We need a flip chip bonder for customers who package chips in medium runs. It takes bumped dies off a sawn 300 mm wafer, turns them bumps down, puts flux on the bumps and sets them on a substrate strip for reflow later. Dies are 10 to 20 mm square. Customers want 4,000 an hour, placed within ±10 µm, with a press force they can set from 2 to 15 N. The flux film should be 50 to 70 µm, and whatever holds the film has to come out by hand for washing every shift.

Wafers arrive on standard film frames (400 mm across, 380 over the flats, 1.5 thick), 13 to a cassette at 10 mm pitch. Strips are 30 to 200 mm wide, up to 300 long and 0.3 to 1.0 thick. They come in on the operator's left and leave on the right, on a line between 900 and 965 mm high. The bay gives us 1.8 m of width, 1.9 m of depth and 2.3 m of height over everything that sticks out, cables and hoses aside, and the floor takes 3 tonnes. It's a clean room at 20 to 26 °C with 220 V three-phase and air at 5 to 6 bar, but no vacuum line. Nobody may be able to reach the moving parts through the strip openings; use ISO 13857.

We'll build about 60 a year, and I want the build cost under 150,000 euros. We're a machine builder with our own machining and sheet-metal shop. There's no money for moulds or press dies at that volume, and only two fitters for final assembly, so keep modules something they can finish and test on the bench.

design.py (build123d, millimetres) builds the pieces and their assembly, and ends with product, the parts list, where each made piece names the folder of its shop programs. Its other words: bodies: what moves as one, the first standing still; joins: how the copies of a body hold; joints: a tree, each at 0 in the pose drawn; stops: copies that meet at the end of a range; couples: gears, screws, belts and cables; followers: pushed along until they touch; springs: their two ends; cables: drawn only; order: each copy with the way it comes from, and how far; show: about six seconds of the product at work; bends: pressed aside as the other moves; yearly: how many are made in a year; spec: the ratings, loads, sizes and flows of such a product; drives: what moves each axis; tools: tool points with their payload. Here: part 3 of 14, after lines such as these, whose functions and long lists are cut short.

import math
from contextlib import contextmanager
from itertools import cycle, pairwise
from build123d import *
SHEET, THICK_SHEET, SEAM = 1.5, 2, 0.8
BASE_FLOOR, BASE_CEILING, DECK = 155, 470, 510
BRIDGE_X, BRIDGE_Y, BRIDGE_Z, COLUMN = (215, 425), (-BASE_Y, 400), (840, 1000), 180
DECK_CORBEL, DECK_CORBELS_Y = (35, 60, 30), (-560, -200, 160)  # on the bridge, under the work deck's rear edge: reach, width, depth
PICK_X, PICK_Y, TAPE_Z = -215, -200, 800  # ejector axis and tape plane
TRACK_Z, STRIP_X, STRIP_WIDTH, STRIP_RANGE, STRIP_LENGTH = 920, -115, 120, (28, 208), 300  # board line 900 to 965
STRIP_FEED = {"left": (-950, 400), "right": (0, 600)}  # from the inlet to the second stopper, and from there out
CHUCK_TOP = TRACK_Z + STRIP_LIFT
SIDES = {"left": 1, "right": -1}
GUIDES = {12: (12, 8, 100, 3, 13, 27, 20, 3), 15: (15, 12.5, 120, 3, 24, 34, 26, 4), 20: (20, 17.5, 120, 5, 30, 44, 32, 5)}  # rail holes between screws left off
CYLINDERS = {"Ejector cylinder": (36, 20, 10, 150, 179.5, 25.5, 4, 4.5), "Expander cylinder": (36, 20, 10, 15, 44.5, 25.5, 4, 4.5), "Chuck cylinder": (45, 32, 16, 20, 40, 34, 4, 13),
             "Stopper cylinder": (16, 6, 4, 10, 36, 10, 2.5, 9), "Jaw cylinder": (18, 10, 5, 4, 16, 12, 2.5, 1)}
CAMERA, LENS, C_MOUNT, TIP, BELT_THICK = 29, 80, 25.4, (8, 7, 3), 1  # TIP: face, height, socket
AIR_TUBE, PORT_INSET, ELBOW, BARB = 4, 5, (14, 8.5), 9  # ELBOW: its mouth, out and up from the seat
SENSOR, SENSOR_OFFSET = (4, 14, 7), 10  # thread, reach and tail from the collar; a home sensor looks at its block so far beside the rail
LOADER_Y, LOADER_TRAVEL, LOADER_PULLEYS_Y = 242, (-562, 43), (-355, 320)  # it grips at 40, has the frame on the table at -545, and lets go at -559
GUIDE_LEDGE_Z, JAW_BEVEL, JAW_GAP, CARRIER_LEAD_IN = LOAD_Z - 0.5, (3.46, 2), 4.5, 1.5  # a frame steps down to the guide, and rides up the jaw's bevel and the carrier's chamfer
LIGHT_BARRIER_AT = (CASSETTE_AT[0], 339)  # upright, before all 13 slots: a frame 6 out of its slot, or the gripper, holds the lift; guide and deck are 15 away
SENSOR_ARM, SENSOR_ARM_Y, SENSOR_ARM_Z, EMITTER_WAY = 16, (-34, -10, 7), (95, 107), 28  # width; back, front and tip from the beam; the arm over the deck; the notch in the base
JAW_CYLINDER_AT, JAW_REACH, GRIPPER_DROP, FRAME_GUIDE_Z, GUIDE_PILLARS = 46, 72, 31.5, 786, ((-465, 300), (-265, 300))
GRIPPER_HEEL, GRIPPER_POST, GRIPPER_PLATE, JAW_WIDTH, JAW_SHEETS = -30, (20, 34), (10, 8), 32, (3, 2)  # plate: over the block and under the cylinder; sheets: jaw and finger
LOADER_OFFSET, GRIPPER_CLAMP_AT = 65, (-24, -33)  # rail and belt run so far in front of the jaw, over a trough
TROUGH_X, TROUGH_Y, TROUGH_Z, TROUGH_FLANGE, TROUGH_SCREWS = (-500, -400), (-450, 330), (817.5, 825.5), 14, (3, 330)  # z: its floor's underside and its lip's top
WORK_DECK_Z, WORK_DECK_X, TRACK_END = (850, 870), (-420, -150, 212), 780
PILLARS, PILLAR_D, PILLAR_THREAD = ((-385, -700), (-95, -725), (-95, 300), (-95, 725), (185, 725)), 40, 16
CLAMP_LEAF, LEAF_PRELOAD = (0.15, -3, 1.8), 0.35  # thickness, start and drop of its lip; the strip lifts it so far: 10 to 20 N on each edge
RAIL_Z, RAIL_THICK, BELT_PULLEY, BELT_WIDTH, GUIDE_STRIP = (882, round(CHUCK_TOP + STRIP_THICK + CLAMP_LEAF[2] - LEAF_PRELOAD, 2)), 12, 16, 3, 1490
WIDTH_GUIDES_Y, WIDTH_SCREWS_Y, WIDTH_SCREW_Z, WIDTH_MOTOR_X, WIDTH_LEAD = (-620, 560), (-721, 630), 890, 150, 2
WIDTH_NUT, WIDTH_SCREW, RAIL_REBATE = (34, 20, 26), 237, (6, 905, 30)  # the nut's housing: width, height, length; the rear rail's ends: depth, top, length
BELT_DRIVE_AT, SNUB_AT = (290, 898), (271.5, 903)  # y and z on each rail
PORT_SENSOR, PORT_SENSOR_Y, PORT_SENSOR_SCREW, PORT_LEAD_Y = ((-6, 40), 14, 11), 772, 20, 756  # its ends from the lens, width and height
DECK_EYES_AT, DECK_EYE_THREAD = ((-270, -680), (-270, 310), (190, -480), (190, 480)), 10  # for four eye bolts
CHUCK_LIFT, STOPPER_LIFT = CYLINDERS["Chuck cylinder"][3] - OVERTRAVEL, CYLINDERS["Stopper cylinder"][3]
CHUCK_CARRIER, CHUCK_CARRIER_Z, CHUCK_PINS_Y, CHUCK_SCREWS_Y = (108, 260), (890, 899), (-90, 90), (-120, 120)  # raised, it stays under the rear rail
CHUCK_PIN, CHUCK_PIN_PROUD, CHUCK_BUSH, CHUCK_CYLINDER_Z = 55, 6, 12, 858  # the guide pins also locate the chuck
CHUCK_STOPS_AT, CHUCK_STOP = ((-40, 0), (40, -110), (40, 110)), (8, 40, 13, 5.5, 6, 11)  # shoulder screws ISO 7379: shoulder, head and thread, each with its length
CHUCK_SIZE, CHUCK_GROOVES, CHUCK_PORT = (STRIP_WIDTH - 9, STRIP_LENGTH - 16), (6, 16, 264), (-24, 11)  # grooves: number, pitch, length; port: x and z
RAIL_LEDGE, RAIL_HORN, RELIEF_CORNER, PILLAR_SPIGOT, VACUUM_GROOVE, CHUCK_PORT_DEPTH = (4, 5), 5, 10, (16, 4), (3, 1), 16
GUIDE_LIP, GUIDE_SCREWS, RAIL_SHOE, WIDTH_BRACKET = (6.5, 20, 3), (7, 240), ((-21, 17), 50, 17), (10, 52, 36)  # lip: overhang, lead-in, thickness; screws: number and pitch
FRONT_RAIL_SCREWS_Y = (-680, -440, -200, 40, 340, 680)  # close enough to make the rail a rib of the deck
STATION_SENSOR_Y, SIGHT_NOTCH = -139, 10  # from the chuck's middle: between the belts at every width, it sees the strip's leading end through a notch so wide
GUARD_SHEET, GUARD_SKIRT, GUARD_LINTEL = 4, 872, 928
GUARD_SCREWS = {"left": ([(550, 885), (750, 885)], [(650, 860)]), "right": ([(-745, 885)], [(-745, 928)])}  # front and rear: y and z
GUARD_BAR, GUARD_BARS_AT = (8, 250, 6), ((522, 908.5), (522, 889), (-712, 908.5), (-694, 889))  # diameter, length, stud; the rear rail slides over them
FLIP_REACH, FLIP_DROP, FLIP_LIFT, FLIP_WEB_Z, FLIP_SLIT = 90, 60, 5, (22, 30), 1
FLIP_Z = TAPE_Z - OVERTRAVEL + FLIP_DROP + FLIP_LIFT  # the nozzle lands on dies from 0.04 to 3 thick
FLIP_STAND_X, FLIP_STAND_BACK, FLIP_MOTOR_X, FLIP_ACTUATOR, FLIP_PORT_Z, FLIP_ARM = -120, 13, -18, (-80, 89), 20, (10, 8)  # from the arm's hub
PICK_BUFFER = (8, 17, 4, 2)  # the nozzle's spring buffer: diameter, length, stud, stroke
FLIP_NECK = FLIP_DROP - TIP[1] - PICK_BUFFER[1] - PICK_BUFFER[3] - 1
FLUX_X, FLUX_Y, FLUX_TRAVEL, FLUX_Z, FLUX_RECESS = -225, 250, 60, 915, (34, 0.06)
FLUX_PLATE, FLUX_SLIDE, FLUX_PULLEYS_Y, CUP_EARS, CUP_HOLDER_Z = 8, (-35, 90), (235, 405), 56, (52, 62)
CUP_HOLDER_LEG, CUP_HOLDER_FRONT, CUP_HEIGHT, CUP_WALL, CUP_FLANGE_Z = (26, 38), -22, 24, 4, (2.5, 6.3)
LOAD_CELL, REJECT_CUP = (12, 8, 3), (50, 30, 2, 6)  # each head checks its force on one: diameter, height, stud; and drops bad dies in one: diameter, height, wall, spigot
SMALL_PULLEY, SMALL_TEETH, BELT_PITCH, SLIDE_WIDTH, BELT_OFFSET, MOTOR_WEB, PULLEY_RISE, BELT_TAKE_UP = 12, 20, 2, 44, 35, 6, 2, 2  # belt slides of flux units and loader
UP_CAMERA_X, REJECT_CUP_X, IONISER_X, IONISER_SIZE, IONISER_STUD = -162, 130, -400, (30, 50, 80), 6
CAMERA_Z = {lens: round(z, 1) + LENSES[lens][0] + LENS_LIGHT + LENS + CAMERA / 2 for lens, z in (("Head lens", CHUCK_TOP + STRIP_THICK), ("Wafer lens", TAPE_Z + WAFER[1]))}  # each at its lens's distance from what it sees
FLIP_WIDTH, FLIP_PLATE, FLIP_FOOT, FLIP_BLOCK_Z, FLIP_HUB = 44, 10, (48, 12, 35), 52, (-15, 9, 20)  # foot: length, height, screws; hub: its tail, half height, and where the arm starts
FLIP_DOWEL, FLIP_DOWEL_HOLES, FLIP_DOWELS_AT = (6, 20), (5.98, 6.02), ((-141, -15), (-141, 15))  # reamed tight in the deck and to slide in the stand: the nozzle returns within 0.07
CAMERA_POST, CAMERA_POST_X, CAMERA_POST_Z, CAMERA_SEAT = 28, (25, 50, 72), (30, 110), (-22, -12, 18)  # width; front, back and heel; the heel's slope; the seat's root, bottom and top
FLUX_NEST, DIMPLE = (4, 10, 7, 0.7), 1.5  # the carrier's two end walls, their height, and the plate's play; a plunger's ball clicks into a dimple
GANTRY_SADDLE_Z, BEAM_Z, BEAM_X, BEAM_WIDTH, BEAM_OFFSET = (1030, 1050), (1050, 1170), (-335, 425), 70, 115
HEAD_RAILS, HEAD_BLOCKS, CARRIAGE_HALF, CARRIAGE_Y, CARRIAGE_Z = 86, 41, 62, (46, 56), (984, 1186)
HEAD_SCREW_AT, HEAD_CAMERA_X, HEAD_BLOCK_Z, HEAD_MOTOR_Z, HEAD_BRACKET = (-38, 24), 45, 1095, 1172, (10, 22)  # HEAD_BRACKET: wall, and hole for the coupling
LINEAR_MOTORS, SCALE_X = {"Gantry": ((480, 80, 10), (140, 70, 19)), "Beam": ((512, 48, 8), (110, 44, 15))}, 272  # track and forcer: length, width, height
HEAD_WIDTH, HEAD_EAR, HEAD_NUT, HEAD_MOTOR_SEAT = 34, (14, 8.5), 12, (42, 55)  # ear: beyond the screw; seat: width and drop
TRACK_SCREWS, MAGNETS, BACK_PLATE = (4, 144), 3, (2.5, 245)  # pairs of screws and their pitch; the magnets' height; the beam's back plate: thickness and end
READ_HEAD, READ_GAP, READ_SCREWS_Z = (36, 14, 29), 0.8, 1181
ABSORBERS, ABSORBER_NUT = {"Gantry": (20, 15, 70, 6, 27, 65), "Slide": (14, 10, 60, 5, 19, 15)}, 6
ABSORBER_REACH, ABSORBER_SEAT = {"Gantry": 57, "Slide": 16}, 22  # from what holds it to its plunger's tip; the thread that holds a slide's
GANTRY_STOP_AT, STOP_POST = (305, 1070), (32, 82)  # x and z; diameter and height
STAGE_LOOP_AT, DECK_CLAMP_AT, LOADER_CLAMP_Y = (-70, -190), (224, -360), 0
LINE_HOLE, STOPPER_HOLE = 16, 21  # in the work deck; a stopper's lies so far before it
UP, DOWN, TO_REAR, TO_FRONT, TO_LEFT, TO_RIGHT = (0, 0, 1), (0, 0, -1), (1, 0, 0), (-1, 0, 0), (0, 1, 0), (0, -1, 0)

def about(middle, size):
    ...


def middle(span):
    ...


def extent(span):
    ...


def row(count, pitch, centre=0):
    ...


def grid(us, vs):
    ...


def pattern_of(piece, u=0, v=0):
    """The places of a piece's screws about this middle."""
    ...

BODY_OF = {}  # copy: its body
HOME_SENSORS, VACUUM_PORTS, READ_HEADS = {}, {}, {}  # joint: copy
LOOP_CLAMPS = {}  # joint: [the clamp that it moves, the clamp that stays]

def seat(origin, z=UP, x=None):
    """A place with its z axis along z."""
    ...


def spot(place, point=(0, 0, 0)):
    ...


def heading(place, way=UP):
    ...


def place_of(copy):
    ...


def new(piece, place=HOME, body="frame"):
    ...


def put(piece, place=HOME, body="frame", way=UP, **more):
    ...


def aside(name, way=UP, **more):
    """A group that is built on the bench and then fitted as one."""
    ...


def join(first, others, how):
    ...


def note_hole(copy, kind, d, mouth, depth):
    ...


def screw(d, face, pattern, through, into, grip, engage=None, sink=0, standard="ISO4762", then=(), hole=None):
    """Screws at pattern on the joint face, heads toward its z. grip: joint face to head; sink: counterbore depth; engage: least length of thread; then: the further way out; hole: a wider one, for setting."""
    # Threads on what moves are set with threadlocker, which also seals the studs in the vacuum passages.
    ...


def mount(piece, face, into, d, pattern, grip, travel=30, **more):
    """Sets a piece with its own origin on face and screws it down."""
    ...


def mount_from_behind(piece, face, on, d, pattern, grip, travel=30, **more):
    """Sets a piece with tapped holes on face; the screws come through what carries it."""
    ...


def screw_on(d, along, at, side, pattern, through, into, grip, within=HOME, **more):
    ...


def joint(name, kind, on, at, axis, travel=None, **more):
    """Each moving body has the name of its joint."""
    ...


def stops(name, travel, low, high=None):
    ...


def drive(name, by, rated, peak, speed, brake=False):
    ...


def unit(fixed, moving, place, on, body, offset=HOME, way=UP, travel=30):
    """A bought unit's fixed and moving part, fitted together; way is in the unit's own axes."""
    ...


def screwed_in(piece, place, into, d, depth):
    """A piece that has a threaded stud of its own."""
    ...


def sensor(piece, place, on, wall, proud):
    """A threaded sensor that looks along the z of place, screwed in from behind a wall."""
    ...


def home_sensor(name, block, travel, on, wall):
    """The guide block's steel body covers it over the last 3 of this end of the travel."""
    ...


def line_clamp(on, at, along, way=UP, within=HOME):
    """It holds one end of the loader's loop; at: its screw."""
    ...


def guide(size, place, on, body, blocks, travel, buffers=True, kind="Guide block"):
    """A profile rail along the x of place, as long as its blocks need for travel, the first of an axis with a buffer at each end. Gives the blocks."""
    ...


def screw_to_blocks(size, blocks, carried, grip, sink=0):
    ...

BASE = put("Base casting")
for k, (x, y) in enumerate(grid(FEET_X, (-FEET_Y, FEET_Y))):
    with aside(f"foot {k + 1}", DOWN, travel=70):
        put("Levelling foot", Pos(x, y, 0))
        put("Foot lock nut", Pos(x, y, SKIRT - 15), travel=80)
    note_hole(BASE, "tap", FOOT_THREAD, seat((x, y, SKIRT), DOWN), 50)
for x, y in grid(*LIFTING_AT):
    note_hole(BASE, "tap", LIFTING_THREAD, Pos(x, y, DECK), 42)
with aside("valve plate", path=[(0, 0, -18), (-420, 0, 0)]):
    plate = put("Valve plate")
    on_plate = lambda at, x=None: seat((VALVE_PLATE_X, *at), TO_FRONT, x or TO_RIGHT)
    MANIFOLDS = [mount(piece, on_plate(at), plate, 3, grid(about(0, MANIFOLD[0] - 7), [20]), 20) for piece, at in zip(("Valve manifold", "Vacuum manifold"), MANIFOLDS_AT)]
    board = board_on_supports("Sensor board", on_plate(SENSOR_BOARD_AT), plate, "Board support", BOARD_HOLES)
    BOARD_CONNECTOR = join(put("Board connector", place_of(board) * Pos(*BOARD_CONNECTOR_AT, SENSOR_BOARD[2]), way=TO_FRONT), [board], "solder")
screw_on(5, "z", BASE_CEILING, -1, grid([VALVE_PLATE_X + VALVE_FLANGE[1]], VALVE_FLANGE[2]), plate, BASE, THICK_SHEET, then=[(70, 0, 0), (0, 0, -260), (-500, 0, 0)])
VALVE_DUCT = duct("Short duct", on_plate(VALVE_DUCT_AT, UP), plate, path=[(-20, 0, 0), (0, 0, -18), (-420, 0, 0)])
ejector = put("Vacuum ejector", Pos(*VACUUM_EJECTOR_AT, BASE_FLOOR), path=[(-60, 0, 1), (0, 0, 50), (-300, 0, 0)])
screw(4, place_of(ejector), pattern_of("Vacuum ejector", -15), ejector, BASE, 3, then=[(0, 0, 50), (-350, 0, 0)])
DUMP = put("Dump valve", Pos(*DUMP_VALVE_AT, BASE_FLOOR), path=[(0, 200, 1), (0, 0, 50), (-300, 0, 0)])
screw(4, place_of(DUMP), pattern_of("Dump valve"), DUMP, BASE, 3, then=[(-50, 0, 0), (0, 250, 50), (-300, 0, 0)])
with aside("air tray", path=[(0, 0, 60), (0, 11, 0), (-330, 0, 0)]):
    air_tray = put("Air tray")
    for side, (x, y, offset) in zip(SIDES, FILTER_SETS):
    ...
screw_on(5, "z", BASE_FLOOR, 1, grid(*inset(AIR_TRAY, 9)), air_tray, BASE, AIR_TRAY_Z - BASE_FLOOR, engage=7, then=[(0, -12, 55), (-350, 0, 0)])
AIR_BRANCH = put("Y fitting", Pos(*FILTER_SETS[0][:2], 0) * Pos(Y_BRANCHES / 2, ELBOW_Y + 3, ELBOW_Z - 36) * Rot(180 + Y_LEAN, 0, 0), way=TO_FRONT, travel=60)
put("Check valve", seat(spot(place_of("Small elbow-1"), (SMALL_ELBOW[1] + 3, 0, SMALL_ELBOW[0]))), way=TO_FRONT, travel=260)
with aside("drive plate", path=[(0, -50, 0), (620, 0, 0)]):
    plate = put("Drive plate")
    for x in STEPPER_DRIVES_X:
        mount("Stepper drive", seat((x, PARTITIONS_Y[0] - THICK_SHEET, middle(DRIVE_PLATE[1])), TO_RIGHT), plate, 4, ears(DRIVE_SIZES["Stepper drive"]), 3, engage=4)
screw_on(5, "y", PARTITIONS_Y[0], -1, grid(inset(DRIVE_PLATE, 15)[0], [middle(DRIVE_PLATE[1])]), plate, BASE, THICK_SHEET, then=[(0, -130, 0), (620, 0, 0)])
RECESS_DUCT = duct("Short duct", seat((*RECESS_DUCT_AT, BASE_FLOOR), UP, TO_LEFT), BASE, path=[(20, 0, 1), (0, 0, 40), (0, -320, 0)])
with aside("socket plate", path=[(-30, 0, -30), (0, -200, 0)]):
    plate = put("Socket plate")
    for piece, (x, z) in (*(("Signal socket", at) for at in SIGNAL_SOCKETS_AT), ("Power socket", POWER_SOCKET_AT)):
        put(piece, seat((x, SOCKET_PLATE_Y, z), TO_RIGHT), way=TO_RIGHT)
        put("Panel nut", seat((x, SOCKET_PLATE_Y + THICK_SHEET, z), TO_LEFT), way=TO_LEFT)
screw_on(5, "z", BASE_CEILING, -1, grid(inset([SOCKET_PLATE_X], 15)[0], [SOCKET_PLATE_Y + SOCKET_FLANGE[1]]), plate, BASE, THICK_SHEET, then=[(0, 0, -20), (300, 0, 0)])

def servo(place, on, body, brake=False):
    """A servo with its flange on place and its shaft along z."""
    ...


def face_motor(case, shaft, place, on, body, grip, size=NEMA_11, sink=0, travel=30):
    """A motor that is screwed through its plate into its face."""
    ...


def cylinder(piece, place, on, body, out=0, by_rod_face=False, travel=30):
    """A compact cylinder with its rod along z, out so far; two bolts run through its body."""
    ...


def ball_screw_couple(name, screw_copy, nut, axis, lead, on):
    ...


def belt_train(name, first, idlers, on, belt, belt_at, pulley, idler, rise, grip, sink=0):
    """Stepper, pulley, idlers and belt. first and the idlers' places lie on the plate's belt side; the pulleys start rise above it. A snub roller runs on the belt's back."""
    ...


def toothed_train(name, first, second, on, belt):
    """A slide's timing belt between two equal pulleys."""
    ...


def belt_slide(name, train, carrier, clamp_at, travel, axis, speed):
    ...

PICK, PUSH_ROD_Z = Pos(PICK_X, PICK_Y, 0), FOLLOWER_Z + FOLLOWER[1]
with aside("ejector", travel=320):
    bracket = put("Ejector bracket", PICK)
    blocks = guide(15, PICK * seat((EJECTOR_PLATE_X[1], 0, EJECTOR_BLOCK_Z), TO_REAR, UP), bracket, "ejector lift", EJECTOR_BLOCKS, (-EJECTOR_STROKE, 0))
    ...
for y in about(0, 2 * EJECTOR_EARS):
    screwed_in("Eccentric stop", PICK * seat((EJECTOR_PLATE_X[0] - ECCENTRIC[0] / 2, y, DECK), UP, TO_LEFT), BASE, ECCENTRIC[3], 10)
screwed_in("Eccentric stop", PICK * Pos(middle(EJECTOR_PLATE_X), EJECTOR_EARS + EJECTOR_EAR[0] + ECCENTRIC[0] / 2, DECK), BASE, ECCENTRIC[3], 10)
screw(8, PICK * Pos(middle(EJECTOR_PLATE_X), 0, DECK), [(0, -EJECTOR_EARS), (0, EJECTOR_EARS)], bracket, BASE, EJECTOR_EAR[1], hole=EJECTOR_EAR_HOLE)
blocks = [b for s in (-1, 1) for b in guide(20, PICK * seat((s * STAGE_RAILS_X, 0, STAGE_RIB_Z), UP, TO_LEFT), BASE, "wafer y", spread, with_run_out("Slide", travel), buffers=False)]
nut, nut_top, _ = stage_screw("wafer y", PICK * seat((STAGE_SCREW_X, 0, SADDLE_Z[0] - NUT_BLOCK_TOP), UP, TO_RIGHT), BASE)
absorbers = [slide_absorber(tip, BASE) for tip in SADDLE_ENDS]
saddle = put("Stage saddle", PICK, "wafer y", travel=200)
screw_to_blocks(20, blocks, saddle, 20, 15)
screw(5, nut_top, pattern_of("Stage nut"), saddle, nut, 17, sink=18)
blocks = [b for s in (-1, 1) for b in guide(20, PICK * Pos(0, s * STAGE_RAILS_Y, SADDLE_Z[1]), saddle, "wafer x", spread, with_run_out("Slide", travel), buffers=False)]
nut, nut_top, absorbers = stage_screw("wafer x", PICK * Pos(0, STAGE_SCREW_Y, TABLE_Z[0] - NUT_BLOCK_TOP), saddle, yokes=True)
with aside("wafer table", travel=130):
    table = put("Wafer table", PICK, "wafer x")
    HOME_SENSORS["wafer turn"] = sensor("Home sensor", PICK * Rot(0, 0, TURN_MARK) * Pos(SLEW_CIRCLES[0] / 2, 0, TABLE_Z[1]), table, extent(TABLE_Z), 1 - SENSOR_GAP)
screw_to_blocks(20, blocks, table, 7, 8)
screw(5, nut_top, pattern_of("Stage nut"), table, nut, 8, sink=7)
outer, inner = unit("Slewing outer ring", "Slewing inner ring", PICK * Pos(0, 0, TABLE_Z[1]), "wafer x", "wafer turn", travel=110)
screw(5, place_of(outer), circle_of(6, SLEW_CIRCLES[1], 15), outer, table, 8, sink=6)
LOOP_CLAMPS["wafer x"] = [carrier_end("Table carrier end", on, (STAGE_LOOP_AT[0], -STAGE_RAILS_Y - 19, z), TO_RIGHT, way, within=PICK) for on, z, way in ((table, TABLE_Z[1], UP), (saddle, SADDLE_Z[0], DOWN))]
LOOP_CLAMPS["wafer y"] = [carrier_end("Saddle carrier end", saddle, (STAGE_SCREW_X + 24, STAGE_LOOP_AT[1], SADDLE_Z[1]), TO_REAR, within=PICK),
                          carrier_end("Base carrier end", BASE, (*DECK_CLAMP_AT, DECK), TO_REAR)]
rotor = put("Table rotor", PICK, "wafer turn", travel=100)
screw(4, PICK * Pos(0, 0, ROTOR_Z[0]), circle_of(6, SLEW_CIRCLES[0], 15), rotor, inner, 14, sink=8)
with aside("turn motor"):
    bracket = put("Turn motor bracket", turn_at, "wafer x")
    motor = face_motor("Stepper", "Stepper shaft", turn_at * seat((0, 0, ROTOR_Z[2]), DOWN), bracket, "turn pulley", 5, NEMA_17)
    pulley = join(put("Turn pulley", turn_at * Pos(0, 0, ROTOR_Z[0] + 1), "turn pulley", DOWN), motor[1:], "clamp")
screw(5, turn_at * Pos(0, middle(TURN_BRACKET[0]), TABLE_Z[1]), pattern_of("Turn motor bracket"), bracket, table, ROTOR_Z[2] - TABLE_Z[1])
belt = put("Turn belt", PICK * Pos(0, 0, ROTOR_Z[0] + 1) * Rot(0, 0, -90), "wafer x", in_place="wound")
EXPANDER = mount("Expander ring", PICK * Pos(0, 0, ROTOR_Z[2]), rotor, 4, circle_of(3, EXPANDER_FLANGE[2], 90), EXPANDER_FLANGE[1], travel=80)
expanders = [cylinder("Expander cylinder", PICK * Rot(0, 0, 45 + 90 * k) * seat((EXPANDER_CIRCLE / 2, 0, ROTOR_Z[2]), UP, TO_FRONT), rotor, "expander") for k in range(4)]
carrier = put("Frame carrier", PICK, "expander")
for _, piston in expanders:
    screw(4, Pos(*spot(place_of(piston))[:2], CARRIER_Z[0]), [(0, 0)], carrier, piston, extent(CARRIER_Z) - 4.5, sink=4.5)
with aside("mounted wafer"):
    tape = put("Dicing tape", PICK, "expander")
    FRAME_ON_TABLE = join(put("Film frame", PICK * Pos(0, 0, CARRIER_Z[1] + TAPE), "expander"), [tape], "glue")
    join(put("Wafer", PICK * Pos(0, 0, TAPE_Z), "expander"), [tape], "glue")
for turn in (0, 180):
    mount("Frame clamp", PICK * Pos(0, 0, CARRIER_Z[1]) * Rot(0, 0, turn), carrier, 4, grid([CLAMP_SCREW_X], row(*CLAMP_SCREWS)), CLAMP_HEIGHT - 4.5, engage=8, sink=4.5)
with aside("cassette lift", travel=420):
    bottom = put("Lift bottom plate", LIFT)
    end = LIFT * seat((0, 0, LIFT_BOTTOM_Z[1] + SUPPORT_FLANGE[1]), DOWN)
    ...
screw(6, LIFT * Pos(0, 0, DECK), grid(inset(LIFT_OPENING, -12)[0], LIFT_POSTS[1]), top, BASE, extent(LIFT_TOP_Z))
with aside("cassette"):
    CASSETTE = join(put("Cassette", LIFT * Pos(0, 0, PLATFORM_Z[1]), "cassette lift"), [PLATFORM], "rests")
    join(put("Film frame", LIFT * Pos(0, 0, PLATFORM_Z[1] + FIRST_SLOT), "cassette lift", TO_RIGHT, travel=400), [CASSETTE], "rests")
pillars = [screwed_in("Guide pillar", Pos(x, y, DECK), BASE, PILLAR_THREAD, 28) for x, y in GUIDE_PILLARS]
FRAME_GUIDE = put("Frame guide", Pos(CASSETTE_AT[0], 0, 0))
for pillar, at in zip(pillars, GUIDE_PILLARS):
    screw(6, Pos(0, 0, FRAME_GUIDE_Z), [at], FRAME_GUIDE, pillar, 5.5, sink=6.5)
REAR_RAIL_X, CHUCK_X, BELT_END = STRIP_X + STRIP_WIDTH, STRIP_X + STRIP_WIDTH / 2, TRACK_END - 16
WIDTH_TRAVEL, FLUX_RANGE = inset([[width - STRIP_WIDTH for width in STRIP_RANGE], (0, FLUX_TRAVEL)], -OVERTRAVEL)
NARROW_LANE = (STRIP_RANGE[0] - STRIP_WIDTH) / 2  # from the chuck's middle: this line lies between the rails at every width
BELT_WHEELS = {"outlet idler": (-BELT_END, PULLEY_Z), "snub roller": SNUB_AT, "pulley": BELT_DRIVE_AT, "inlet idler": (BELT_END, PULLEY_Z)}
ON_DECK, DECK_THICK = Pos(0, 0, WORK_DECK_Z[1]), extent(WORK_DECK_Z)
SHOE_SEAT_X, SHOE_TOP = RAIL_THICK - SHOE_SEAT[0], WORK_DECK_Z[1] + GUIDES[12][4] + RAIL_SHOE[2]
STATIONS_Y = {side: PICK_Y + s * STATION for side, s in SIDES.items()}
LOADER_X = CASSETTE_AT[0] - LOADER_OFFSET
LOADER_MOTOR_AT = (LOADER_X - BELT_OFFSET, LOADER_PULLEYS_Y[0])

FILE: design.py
CHUCKS, CLAMP_LEAVES, STRIPS, FLIPPER_TIPS, STOPPERS, STATION_SENSORS, CAMERAS, LOAD_CELLS = [], [], [], [], {}, {}, {}, {}
REJECT_CUPS_AT = grid([REJECT_CUP_X], STATIONS_Y.values())
FLIPPER_DOWELS_AT = {side: [(PICK_X + x, PICK_Y + s * FLIP_REACH + y) for x, y in FLIP_DOWELS_AT] for side, s in SIDES.items()}
LINE_HOLES = {"wafer camera": (-138, PICK_Y + 26), "loader sensor": (-322, 298), "loader loop": (-480, 40), "loader jaw": (-322, 40), "right width motor": (180, -640), "left width motor": (180, 585),
              "front belt": (-196, BELT_DRIVE_AT[0]), "rear belt": (195, 350)}
for side, s in SIDES.items():
    LINE_HOLES.update({f"{side} camera": (UP_CAMERA_X, PICK_Y + s * 385), f"{side} chuck": (CHUCK_X + 12, STATIONS_Y[side] + CHUCK_SIZE[1] / 2 + ELBOW[1]),
                       f"{side} stopper": (STRIP_X + STRIP_RANGE[0] / 2, STATIONS_Y[side] - STRIP_LENGTH / 2 - 2 - STOPPER_HOLE), f"{side} port": (195, s * PORT_LEAD_Y)})


def camera(name, place, on, grip, lens, sink):
    """A camera that lies on the face at place and looks along its x."""
    body = BODY_OF[on]
    with aside(f"{name} and lens", heading(place)):
        box = CAMERAS[name] = put("Camera", place, body)
        put(lens, place * seat((CAMERA / 2, 0, CAMERA / 2), TO_REAR, UP), body, heading(place, TO_REAR))
    screw(3, place * Rot(180, 0, 0), pattern_of("Camera", -6), on, box, grip, engage=3, sink=sink)


pillars = [screwed_in("Deck pillar", Pos(x, y, DECK), BASE, PILLAR_THREAD, 28) for x, y in PILLARS]

with aside("work deck", travel=200):
    WORK_DECK = put("Work deck")
    for at in DECK_EYES_AT:
        note_hole(WORK_DECK, "tap", DECK_EYE_THREAD, ON_DECK * Pos(*at, 0), DECK_THICK)
    # Conveyor
    width_blocks = [guide(12, ON_DECK * Pos(REAR_RAIL_X + SHOE_SEAT_X - RAIL_SHOE[0][0], y, 0), WORK_DECK, "conveyor width", [0], WIDTH_TRAVEL, kind="Short guide block")[0] for y in WIDTH_GUIDES_Y]
    home_sensor("conveyor width", width_blocks[0], WIDTH_TRAVEL[1], WORK_DECK, DECK_THICK)
    PORT_SENSORS = {side: mount("Port sensor", ON_DECK * Pos(STRIP_X + STRIP_RANGE[0] / 2, s * PORT_SENSOR_Y, 0), WORK_DECK, 3, [(PORT_SENSOR_SCREW, 0)], PORT_SENSOR[2] - 3.5, sink=3.5) for side, s in SIDES.items()}
    shoes = []
    for block in width_blocks:
        shoes.append(put("Rail shoe", place_of(block) * Pos(0, 0, GUIDES[12][4]), "conveyor width"))
        screw_to_blocks(12, [block], shoes[-1], 13, 4)
    TRACK_RAILS = {}
    for which, x, inward, body in (("rear", REAR_RAIL_X, -1, "conveyor width"), ("front", STRIP_X, 1, "frame")):
        with aside(f"{which} track rail", travel=70):
            rail = TRACK_RAILS[which] = put(f"{which.title()} track rail", Pos(x, 0, 0), body)
            wheels = {word: seat((x, *at), (inward, 0, 0)) for word, at in BELT_WHEELS.items()}
            motor, _, _ = belt_train(f"{which} belt", wheels.pop("pulley"), wheels, rail, "Conveyor belt", Pos(x + inward * RAIL_LEDGE[0] / 2, 0, 0), "Belt pulley", "Belt idler", 0.3, 8, RAIL_THICK - 8)
            drive(f"{which} belt pulley", motor, 0.07, 0.1, 2100)
        if which == "rear":
            for shoe, y in zip(shoes, WIDTH_GUIDES_Y):
                screw_on(4, "x", x + SHOE_SEAT_X, -1, pattern_of("Rail shoe", y, WIDTH_SCREW_Z + 1), rail, shoe, SHOE_SEAT_X - 4.5, sink=4.5)
    screw_on(5, "z", WORK_DECK_Z[1], -1, grid([STRIP_X - RAIL_THICK / 2], FRONT_RAIL_SCREWS_Y), WORK_DECK, TRACK_RAILS["front"], 12, sink=8)
    for y, z in GUARD_BARS_AT:
        bar = put("Guard bar", seat((STRIP_X, y, z), TO_REAR), way=TO_REAR, travel=STRIP_WIDTH + 30)
        note_hole(TRACK_RAILS["front"], "tap", GUARD_BAR[2], place_of(bar), RAIL_THICK)
    emptied = {f"{side} {axis}": at for side in SIDES for axis, at in (("chuck", -CHUCK_LIFT), ("stopper", -STOPPER_LIFT), ("strip feed", max(STRIP_FEED[side], key=abs)))}
    joint("conveyor width", "slide", "frame", (REAR_RAIL_X, 0, WIDTH_SCREW_Z), TO_REAR, WIDTH_TRAVEL, after=emptied)
    for y, which in zip(WIDTH_SCREWS_Y, ("right", "left")):
        nut = mount("Width nut", seat((REAR_RAIL_X + RAIL_THICK, y, WIDTH_SCREW_Z), TO_REAR), TRACK_RAILS["rear"], 3, pattern_of("Width nut"), WIDTH_NUT[2] - 6, sink=6)
        with aside(f"{which} width motor", TO_REAR, travel=270):
            bracket = put("Width motor bracket", ON_DECK * Pos(WIDTH_MOTOR_X - WIDTH_BRACKET[0] / 2, y, 0))
            motor = face_motor("Width stepper", "Width screw", seat((WIDTH_MOTOR_X, y, WIDTH_SCREW_Z), TO_FRONT), bracket, f"{which} width screw", 7, sink=3, travel=270)
        screw(4, place_of(bracket), pattern_of("Width motor bracket"), bracket, WORK_DECK, WIDTH_BRACKET[2] - 2, sink=2)
        ball_screw_couple("conveyor width", motor[1], nut, TO_REAR, WIDTH_LEAD, "frame")
    drive("conveyor width", motor, 60, 90, 20)  # both motors step together; one is named

    for side, s in SIDES.items():
        # Vacuum chuck and strip stopper
        name, station = f"{side} chuck", Pos(CHUCK_X, STATIONS_Y[side], 0)
        for y in CHUCK_PINS_Y:
            join(put("Guide bush", station * Pos(NARROW_LANE, y, WORK_DECK_Z[0]), way=DOWN), [WORK_DECK], "press")
        lifter = cylinder("Chuck cylinder", station * Pos(0, 0, CHUCK_CYLINDER_Z - CYLINDERS["Chuck cylinder"][4]), WORK_DECK, name, CHUCK_LIFT, by_rod_face=True)
        with aside(f"{name} carrier", travel=90):
            carrier = put("Chuck carrier", station * Pos(0, 0, CHUCK_CARRIER_Z[0]), name)
            for y in CHUCK_PINS_Y:
                join(put("Guide pin", station * Pos(NARROW_LANE, y, CHUCK_CARRIER_Z[1] + CHUCK_PIN_PROUD - CHUCK_PIN), name, DOWN), [carrier], "press")
        screw(6, place_of(carrier), [(0, 0)], carrier, lifter[1], 2.8, sink=6.2)
        # Raised, the cylinder pulls three heads against the deck's underside with 300 N; shims under their shoulders level the chuck. The clamp leaves give way to the strip.
        seats = [put("Chuck stop", place_of(carrier) * seat((*at, 0), DOWN), name, DOWN, travel=55) for at in CHUCK_STOPS_AT]
        for copy in seats:
            note_hole(carrier, "tap", CHUCK_STOP[4], place_of(copy), extent(CHUCK_CARRIER_Z))
        CHUCKS.append(mount("Bond chuck", station * Pos(0, 0, CHUCK_CARRIER_Z[1]), carrier, 5, grid([0], CHUCK_SCREWS_Y), 12, travel=60, sink=CHUCK_TOP - CHUCK_CARRIER_Z[1] - 12))
        for y in CHUCK_SCREWS_Y:  # for the chucks of narrow strips
            note_hole(carrier, "tap", 5, station * Pos(NARROW_LANE, y, CHUCK_CARRIER_Z[1]), extent(CHUCK_CARRIER_Z))
        VACUUM_PORTS[name] = screwed_in("Vacuum elbow", place_of(CHUCKS[-1]) * seat((CHUCK_PORT[0], CHUCK_SIZE[1] / 2, CHUCK_PORT[1]), TO_LEFT), CHUCKS[-1], 5, 6)
        joint(name, "slide", "frame", spot(place_of(carrier)), UP, (-CHUCK_LIFT, 0))
        stops(name, (-CHUCK_LIFT, 0), lifter, (seats[0], WORK_DECK))
        drive(name, lifter, 400, 480, 50)
        name, at = f"{side} stopper", ON_DECK * Pos(STRIP_X + STRIP_RANGE[0] / 2, STATIONS_Y[side] - STRIP_LENGTH / 2 - 2, 0)
        stopper = cylinder("Stopper cylinder", at * Rot(0, 0, -90), WORK_DECK, name, STOPPER_LIFT)
        STOPPERS[side] = stopper[1]
        joint(name, "slide", "frame", spot(at), UP, (-STOPPER_LIFT, 0))
        stops(name, (-STOPPER_LIFT, 0), stopper)
        drive(name, stopper, 14, 17, 200)
        STATION_SENSORS[side] = sensor("Strip sensor", station * ON_DECK * Pos(NARROW_LANE, STATION_SENSOR_Y, 0), WORK_DECK, DECK_THICK, 0)
    for rail, turn in zip(TRACK_RAILS.values(), (180, 0)):
        top = place_of(rail) * Pos(0, 0, RAIL_Z[1]) * Rot(0, 0, turn)
        CLAMP_LEAVES.append(put("Clamp leaf", top, BODY_OF[rail]))
        cover = put("Guide strip", top * Pos(0, 0, CLAMP_LEAF[0]), BODY_OF[rail])
        screw(3, top, grid([-RAIL_THICK / 2], row(*GUIDE_SCREWS)), [cover, CLAMP_LEAVES[-1]], rail, GUIDE_LIP[2] + CLAMP_LEAF[0], standard="ISO7380")

    for side, s in SIDES.items():
        # Flux unit
        name, dip = f"{side} flux slide", seat((FLUX_X, PICK_Y + s * FLUX_Y, WORK_DECK_Z[1]), UP, (0, s, 0))
        blocks = guide(12, dip, WORK_DECK, name, [8], FLUX_RANGE)
        home_sensor(name, blocks[0], FLUX_RANGE[0], WORK_DECK, DECK_THICK)
        carrier = put("Flux carrier", dip * Pos(0, 0, GUIDES[12][4]), name)
        screw_to_blocks(12, blocks, carrier, 13, 11)
        ends = [ON_DECK * Pos(FLUX_X - BELT_OFFSET, PICK_Y + s * y, 0) for y in FLUX_PULLEYS_Y[::-1]]
        train = toothed_train(f"{side} flux", *ends, WORK_DECK, "Flux belt")
        belt_slide(name, train, carrier, seat((FLUX_X - SLIDE_WIDTH / 2, PICK_Y + s * (FLUX_Y + 32), WORK_DECK_Z[1] + 7), TO_FRONT, TO_RIGHT), FLUX_RANGE, (0, s, 0), 200)
        plate = put("Flux plate", dip * Pos(0, 0, FLUX_Z - FLUX_PLATE - WORK_DECK_Z[1]), name, TO_FRONT, travel=60)  # for washing, plate and cup are pulled out to the front together
        screwed_in("Spring plunger", place_of(plate) * seat((FLUX_SLIDE[1] + FLUX_NEST[3] + FLUX_NEST[1], 0, FLUX_NEST[2] / 2), TO_REAR), carrier, 4, FLUX_NEST[1])
        cup_at = Pos(FLUX_X, PICK_Y + s * (FLUX_Y + FLUX_TRAVEL), 0)
        put("Flux cup", cup_at * Pos(0, 0, FLUX_Z))
        holder = mount("Cup holder", cup_at * ON_DECK, WORK_DECK, 4, pattern_of("Cup holder", middle(CUP_HOLDER_LEG)), 50, sink=12)
        for y in about(0, CUP_EARS):
            screwed_in("Spring plunger", cup_at * ON_DECK * Pos(0, y, CUP_HOLDER_Z[1]), holder, 4, 10)
        LOAD_CELLS[side] = screwed_in("Load cell", cup_at * ON_DECK * Pos(middle(CUP_HOLDER_LEG), 0, CUP_HOLDER_Z[1]), holder, LOAD_CELL[2], 7)
        camera(f"{side} camera", seat((UP_CAMERA_X, PICK_Y + s * (FLUX_Y + LENS + CAMERA / 2), WORK_DECK_Z[1]), UP, (0, -s, 0)), WORK_DECK, 12, "Prism lens", 8)

        # Flipper
        lift, name, nozzle, axis_at = f"{side} flipper lift", f"{side} flipper", f"{side} pick nozzle", PICK * Pos(0, s * FLIP_REACH, FLIP_Z)
        join(WORK_DECK, [put("Flipper dowel", ON_DECK * Pos(*at, -FLIP_DOWEL[1] / 2)) for at in FLIPPER_DOWELS_AT[side]], "press")
        with aside(name, travel=80):
            stand = put("Flipper stand", axis_at)
            blocks = guide(12, axis_at * seat((FLIP_STAND_X, 0, FLIP_BLOCK_Z), TO_REAR, DOWN), stand, lift, [0], about(0, 2 * FLIP_LIFT), buffers=False)
            home_sensor(lift, blocks[0], -FLIP_LIFT, stand, FLIP_STAND_BACK)
            with aside(f"{name} slide", TO_REAR, travel=90):
                slide = put("Flipper slide", axis_at, lift)
                motor = servo(axis_at * seat((FLIP_MOTOR_X, 0, 0), TO_REAR), slide, name, brake=True)
                arm = join(put("Flipper arm", axis_at * Rot(0, 0, 90 - 90 * s), name, TO_REAR), motor[1:], "clamp")
                screw(3, place_of(arm) * Pos(0, -10, -0.5), [(0, 0)], arm, arm, 9.5)
                VACUUM_PORTS[name] = screwed_in("Vacuum barb", place_of(arm) * seat((0, FLIP_REACH - FLIP_ARM[1] / 2, FLIP_PORT_Z), TO_RIGHT), arm, 3, 4)
                spring = unit("Pick buffer", "Pick nozzle", place_of(arm) * Pos(0, FLIP_REACH, FLIP_NECK), name, nozzle)
                note_hole(arm, "tap", PICK_BUFFER[2], place_of(spring[0]), 6.5)
                FLIPPER_TIPS.append(join(put("Rubber tip", place_of(arm) * seat((0, FLIP_REACH, FLIP_DROP), DOWN), nozzle), spring[1:], "press"))
            screw_to_blocks(12, blocks, slide, 7, 3)
            note_hole(slide, "tap", 4, axis_at * Pos(FLIP_ACTUATOR[0], 0, FLIP_WEB_Z[1]), 8)
            actuator = face_motor("Linear stepper", "Linear stepper rod", axis_at * seat((FLIP_ACTUATOR[0], 0, FLIP_ACTUATOR[1]), DOWN), stand, lift, 7, sink=3, travel=80)
        screw(5, ON_DECK * PICK * Pos(FLIP_STAND_X - FLIP_FOOT[2], s * FLIP_REACH, 0), pattern_of("Flipper stand"), stand, WORK_DECK, FLIP_FOOT[1])
        joint(lift, "slide", "frame", spot(axis_at, (FLIP_STAND_X, 0, FLIP_BLOCK_Z)), UP, about(0, 2 * FLIP_LIFT))
        stops(lift, about(0, 2 * FLIP_LIFT), actuator)
        drive(lift, actuator, 60, 90, 40)  # 1200 rpm; without current, the screw's friction and the motor's detent hold the slide's 9 N
        joint(name, "hinge", lift, spot(axis_at), (s, 0, 0), (0, 180))
        drive(name, motor, 0.32, 0.95, 1200, brake=True)
        joint(nozzle, "slide", name, spot(place_of(spring[0])), DOWN, (0, PICK_BUFFER[3]), holds_by=list(spring))  # under vacuum it stays fully out, and gives way to the needles with 0.7 to 1.1 N
        stops(nozzle, (0, PICK_BUFFER[3]), spring)

    # Wafer camera
    post = mount_from_behind("Camera post", PICK * ON_DECK, WORK_DECK, 5, pattern_of("Camera post", middle(CAMERA_POST_X[::2])), 12, sink=8)
    camera("wafer camera", PICK * seat((CAMERA / 2, 0, CAMERA_Z["Wafer lens"]), TO_FRONT, DOWN), post, 22, "Wafer lens", 13.5)

    # Receiver of the cassette's light barrier
    arm = mount_from_behind("Sensor arm", ON_DECK * Pos(*LIGHT_BARRIER_AT, 0), WORK_DECK, 4, pattern_of("Sensor arm", 0, middle(SENSOR_ARM_Y)), 12, sink=8)
    FRAME_RECEIVER = sensor("Frame receiver", place_of(arm) * seat((0, 0, SENSOR_ARM_Z[0]), DOWN), arm, extent(SENSOR_ARM_Z), SENSOR[1] - extent(SENSOR_ARM_Z))

    # Wafer loader, under the deck's front bar
    under = seat((LOADER_X, LOADER_Y, WORK_DECK_Z[0]), DOWN, TO_LEFT)
    blocks = guide(12, under, WORK_DECK, "loader", [0], LOADER_TRAVEL)
    home_sensor("loader", blocks[0], LOADER_TRAVEL[1], WORK_DECK, DECK_THICK)
    with aside("gripper", DOWN):
        gripper_at = under * Pos(0, LOADER_OFFSET, GUIDES[12][4])
        gripper = put("Gripper body", gripper_at, "loader")
        LOOP_CLAMPS["loader"] = [line_clamp(gripper, (*GRIPPER_CLAMP_AT, 0), TO_RIGHT, DOWN, gripper_at)]
        jaw_cylinder = cylinder("Jaw cylinder", gripper_at * seat((JAW_CYLINDER_AT, 0, GRIPPER_PLATE[1]), UP, TO_RIGHT), gripper, "loader jaw")
        mount("Gripper finger", gripper_at * Pos(0, 0, GRIPPER_DROP - JAW_GAP - JAW_SHEETS[1]), jaw_cylinder[1], 3, [(JAW_CYLINDER_AT, 0)], 2, standard="ISO7380")
        GRIPPER_JAW = mount_from_behind("Gripper jaw", gripper_at * Pos(0, 0, GRIPPER_DROP), gripper, 3, pattern_of("Gripper jaw", middle(GRIPPER_POST)), 27, engage=3, sink=GRIPPER_DROP - 27)
    screw_to_blocks(12, blocks, gripper, 7, 3)
    ends = [seat((LOADER_MOTOR_AT[0], y, WORK_DECK_Z[0]), DOWN) for y in LOADER_PULLEYS_Y]
    train = toothed_train("loader", *ends, WORK_DECK, "Loader belt")
    belt_slide("loader", train, gripper, seat((LOADER_X - SLIDE_WIDTH / 2, LOADER_Y - 4, WORK_DECK_Z[0] - 7), TO_FRONT, TO_LEFT), LOADER_TRAVEL, TO_LEFT, 400)
    joint("loader jaw", "slide", "loader", spot(place_of(jaw_cylinder[0])), DOWN, (0, CYLINDERS["Jaw cylinder"][3]))
    stops("loader jaw", (0, CYLINDERS["Jaw cylinder"][3]), jaw_cylinder)
    drive("loader jaw", jaw_cylinder, 39, 47, 100)
    LOOP_CLAMPS["loader"].append(line_clamp(WORK_DECK, (TROUGH_X[0] + 21, LOADER_CLAMP_Y, WORK_DECK_Z[0]), TO_FRONT, DOWN))
    trough = put("Loader trough", way=TO_FRONT, travel=120)
    screw(4, ON_DECK, grid([TROUGH_X[0] + TROUGH_FLANGE - 6], row(*TROUGH_SCREWS, middle(TROUGH_Y))), trough, WORK_DECK, SHEET, standard="ISO7380")
    IONISER = screwed_in("Ioniser", ON_DECK * Pos(IONISER_X, PICK_Y, 0), WORK_DECK, IONISER_STUD, 12)  # it blows between the flippers on to the pick point
for pillar, at in zip(pillars, PILLARS):
    screw(8, Pos(0, 0, WORK_DECK_Z[0] + PILLAR_SPIGOT[1]), [at], WORK_DECK, pillar, 7, sink=9)
screw(8, Pos(0, 0, WORK_DECK_Z[0]), grid([BRIDGE_X[0] - DECK_CORBEL[0] / 2], DECK_CORBELS_Y), WORK_DECK, BASE, 7, sink=13)
for (side, (front, rear)), (x, heads, into) in zip(GUARD_SCREWS.items(), ((WORK_DECK_X[2], 1, WORK_DECK), (BRIDGE_X[0], -1, BASE))):
    guard = put(f"{side.title()} port guard", travel=170)
    screw_on(4, "x", STRIP_X - RAIL_THICK, -1, front, guard, TRACK_RAILS["front"], GUARD_SHEET, standard="ISO7380")
    screw_on(4, "x", x, heads, rear, guard, into, GUARD_SHEET, standard="ISO7380")
for at in REJECT_CUPS_AT:
    join(put("Reject cup", ON_DECK * Pos(*at, 0)), [WORK_DECK], "rests")
for side, s in SIDES.items():
    name, lowered = f"{side} strip feed", {STOPPERS[side]: (0, 0, -STOPPER_LIFT)}
    strip = put("Substrate strip", Pos(CHUCK_X, STATIONS_Y[side], CHUCK_TOP), name, (0, s, 0), travel=1000, aside=lowered)
    STRIPS.append(strip)
    way_clear = {f"{side} stopper": -STOPPER_LIFT, **({"right strip feed": STRIP_FEED["right"][1]} if s > 0 else {})}
    joint(name, "slide", "frame", spot(place_of(strip)), TO_RIGHT, STRIP_FEED[side], comes_out=True, lifts_off=True, after=way_clear)
stops("left strip feed", STRIP_FEED["left"][1:], ("Substrate strip-1", STOPPERS["right"]))

# ---- Gantries and bond heads
HEAD_TIPS, HEADS = [], {}
BEAM_SCALE_Y, READ_HEAD_TOP = BEAM_OFFSET - BEAM_WIDTH / 2 + 3, BEAM_Z[1] + 0.2 + READ_GAP + READ_HEAD[2]  # from the nozzle axis
READ_SPACER_Y, HEAD_SUPPORT_Z = (CARRIAGE_Y[1], BEAM_SCALE_Y - READ_HEAD[1] / 2), HEAD_MOTOR_Z - HEAD_MOTOR_SEAT[1]

def linear_motor(kind, name, track_at, forcer_at, on):
    """The magnet track is screwed down; the forcer waits for what carries it."""
    _, width, high = LINEAR_MOTORS[kind][0]
    track = mount(f"{kind} magnet track", track_at, on, 4, grid(row(*TRACK_SCREWS), about(0, width - 10)), high - 4.5, sink=4.5)
    return track, new(f"{kind} forcer", forcer_at, name)


def gantry_stop(tip, end, beam):
    """A shock absorber in the beam's root, and the post on the bridge that it meets."""
    axis, reach = tip * seat((0, 0, GANTRY_STOP_AT[1] - BRIDGE_Z[1]), TO_FRONT), ABSORBER_REACH["Gantry"]
    note_hole(beam, "tap", ABSORBERS["Gantry"][0], axis * Pos(0, 0, -reach), BEAM_WIDTH / 2)
    absorber = put("Gantry absorber", axis, BODY_OF[beam], heading(axis), travel=BEAM_WIDTH / 2)
    return absorber, screwed_in("Stop post", end * Pos(-STOP_POST[0] / 2, 0, 0), BASE, PILLAR_THREAD, 28)
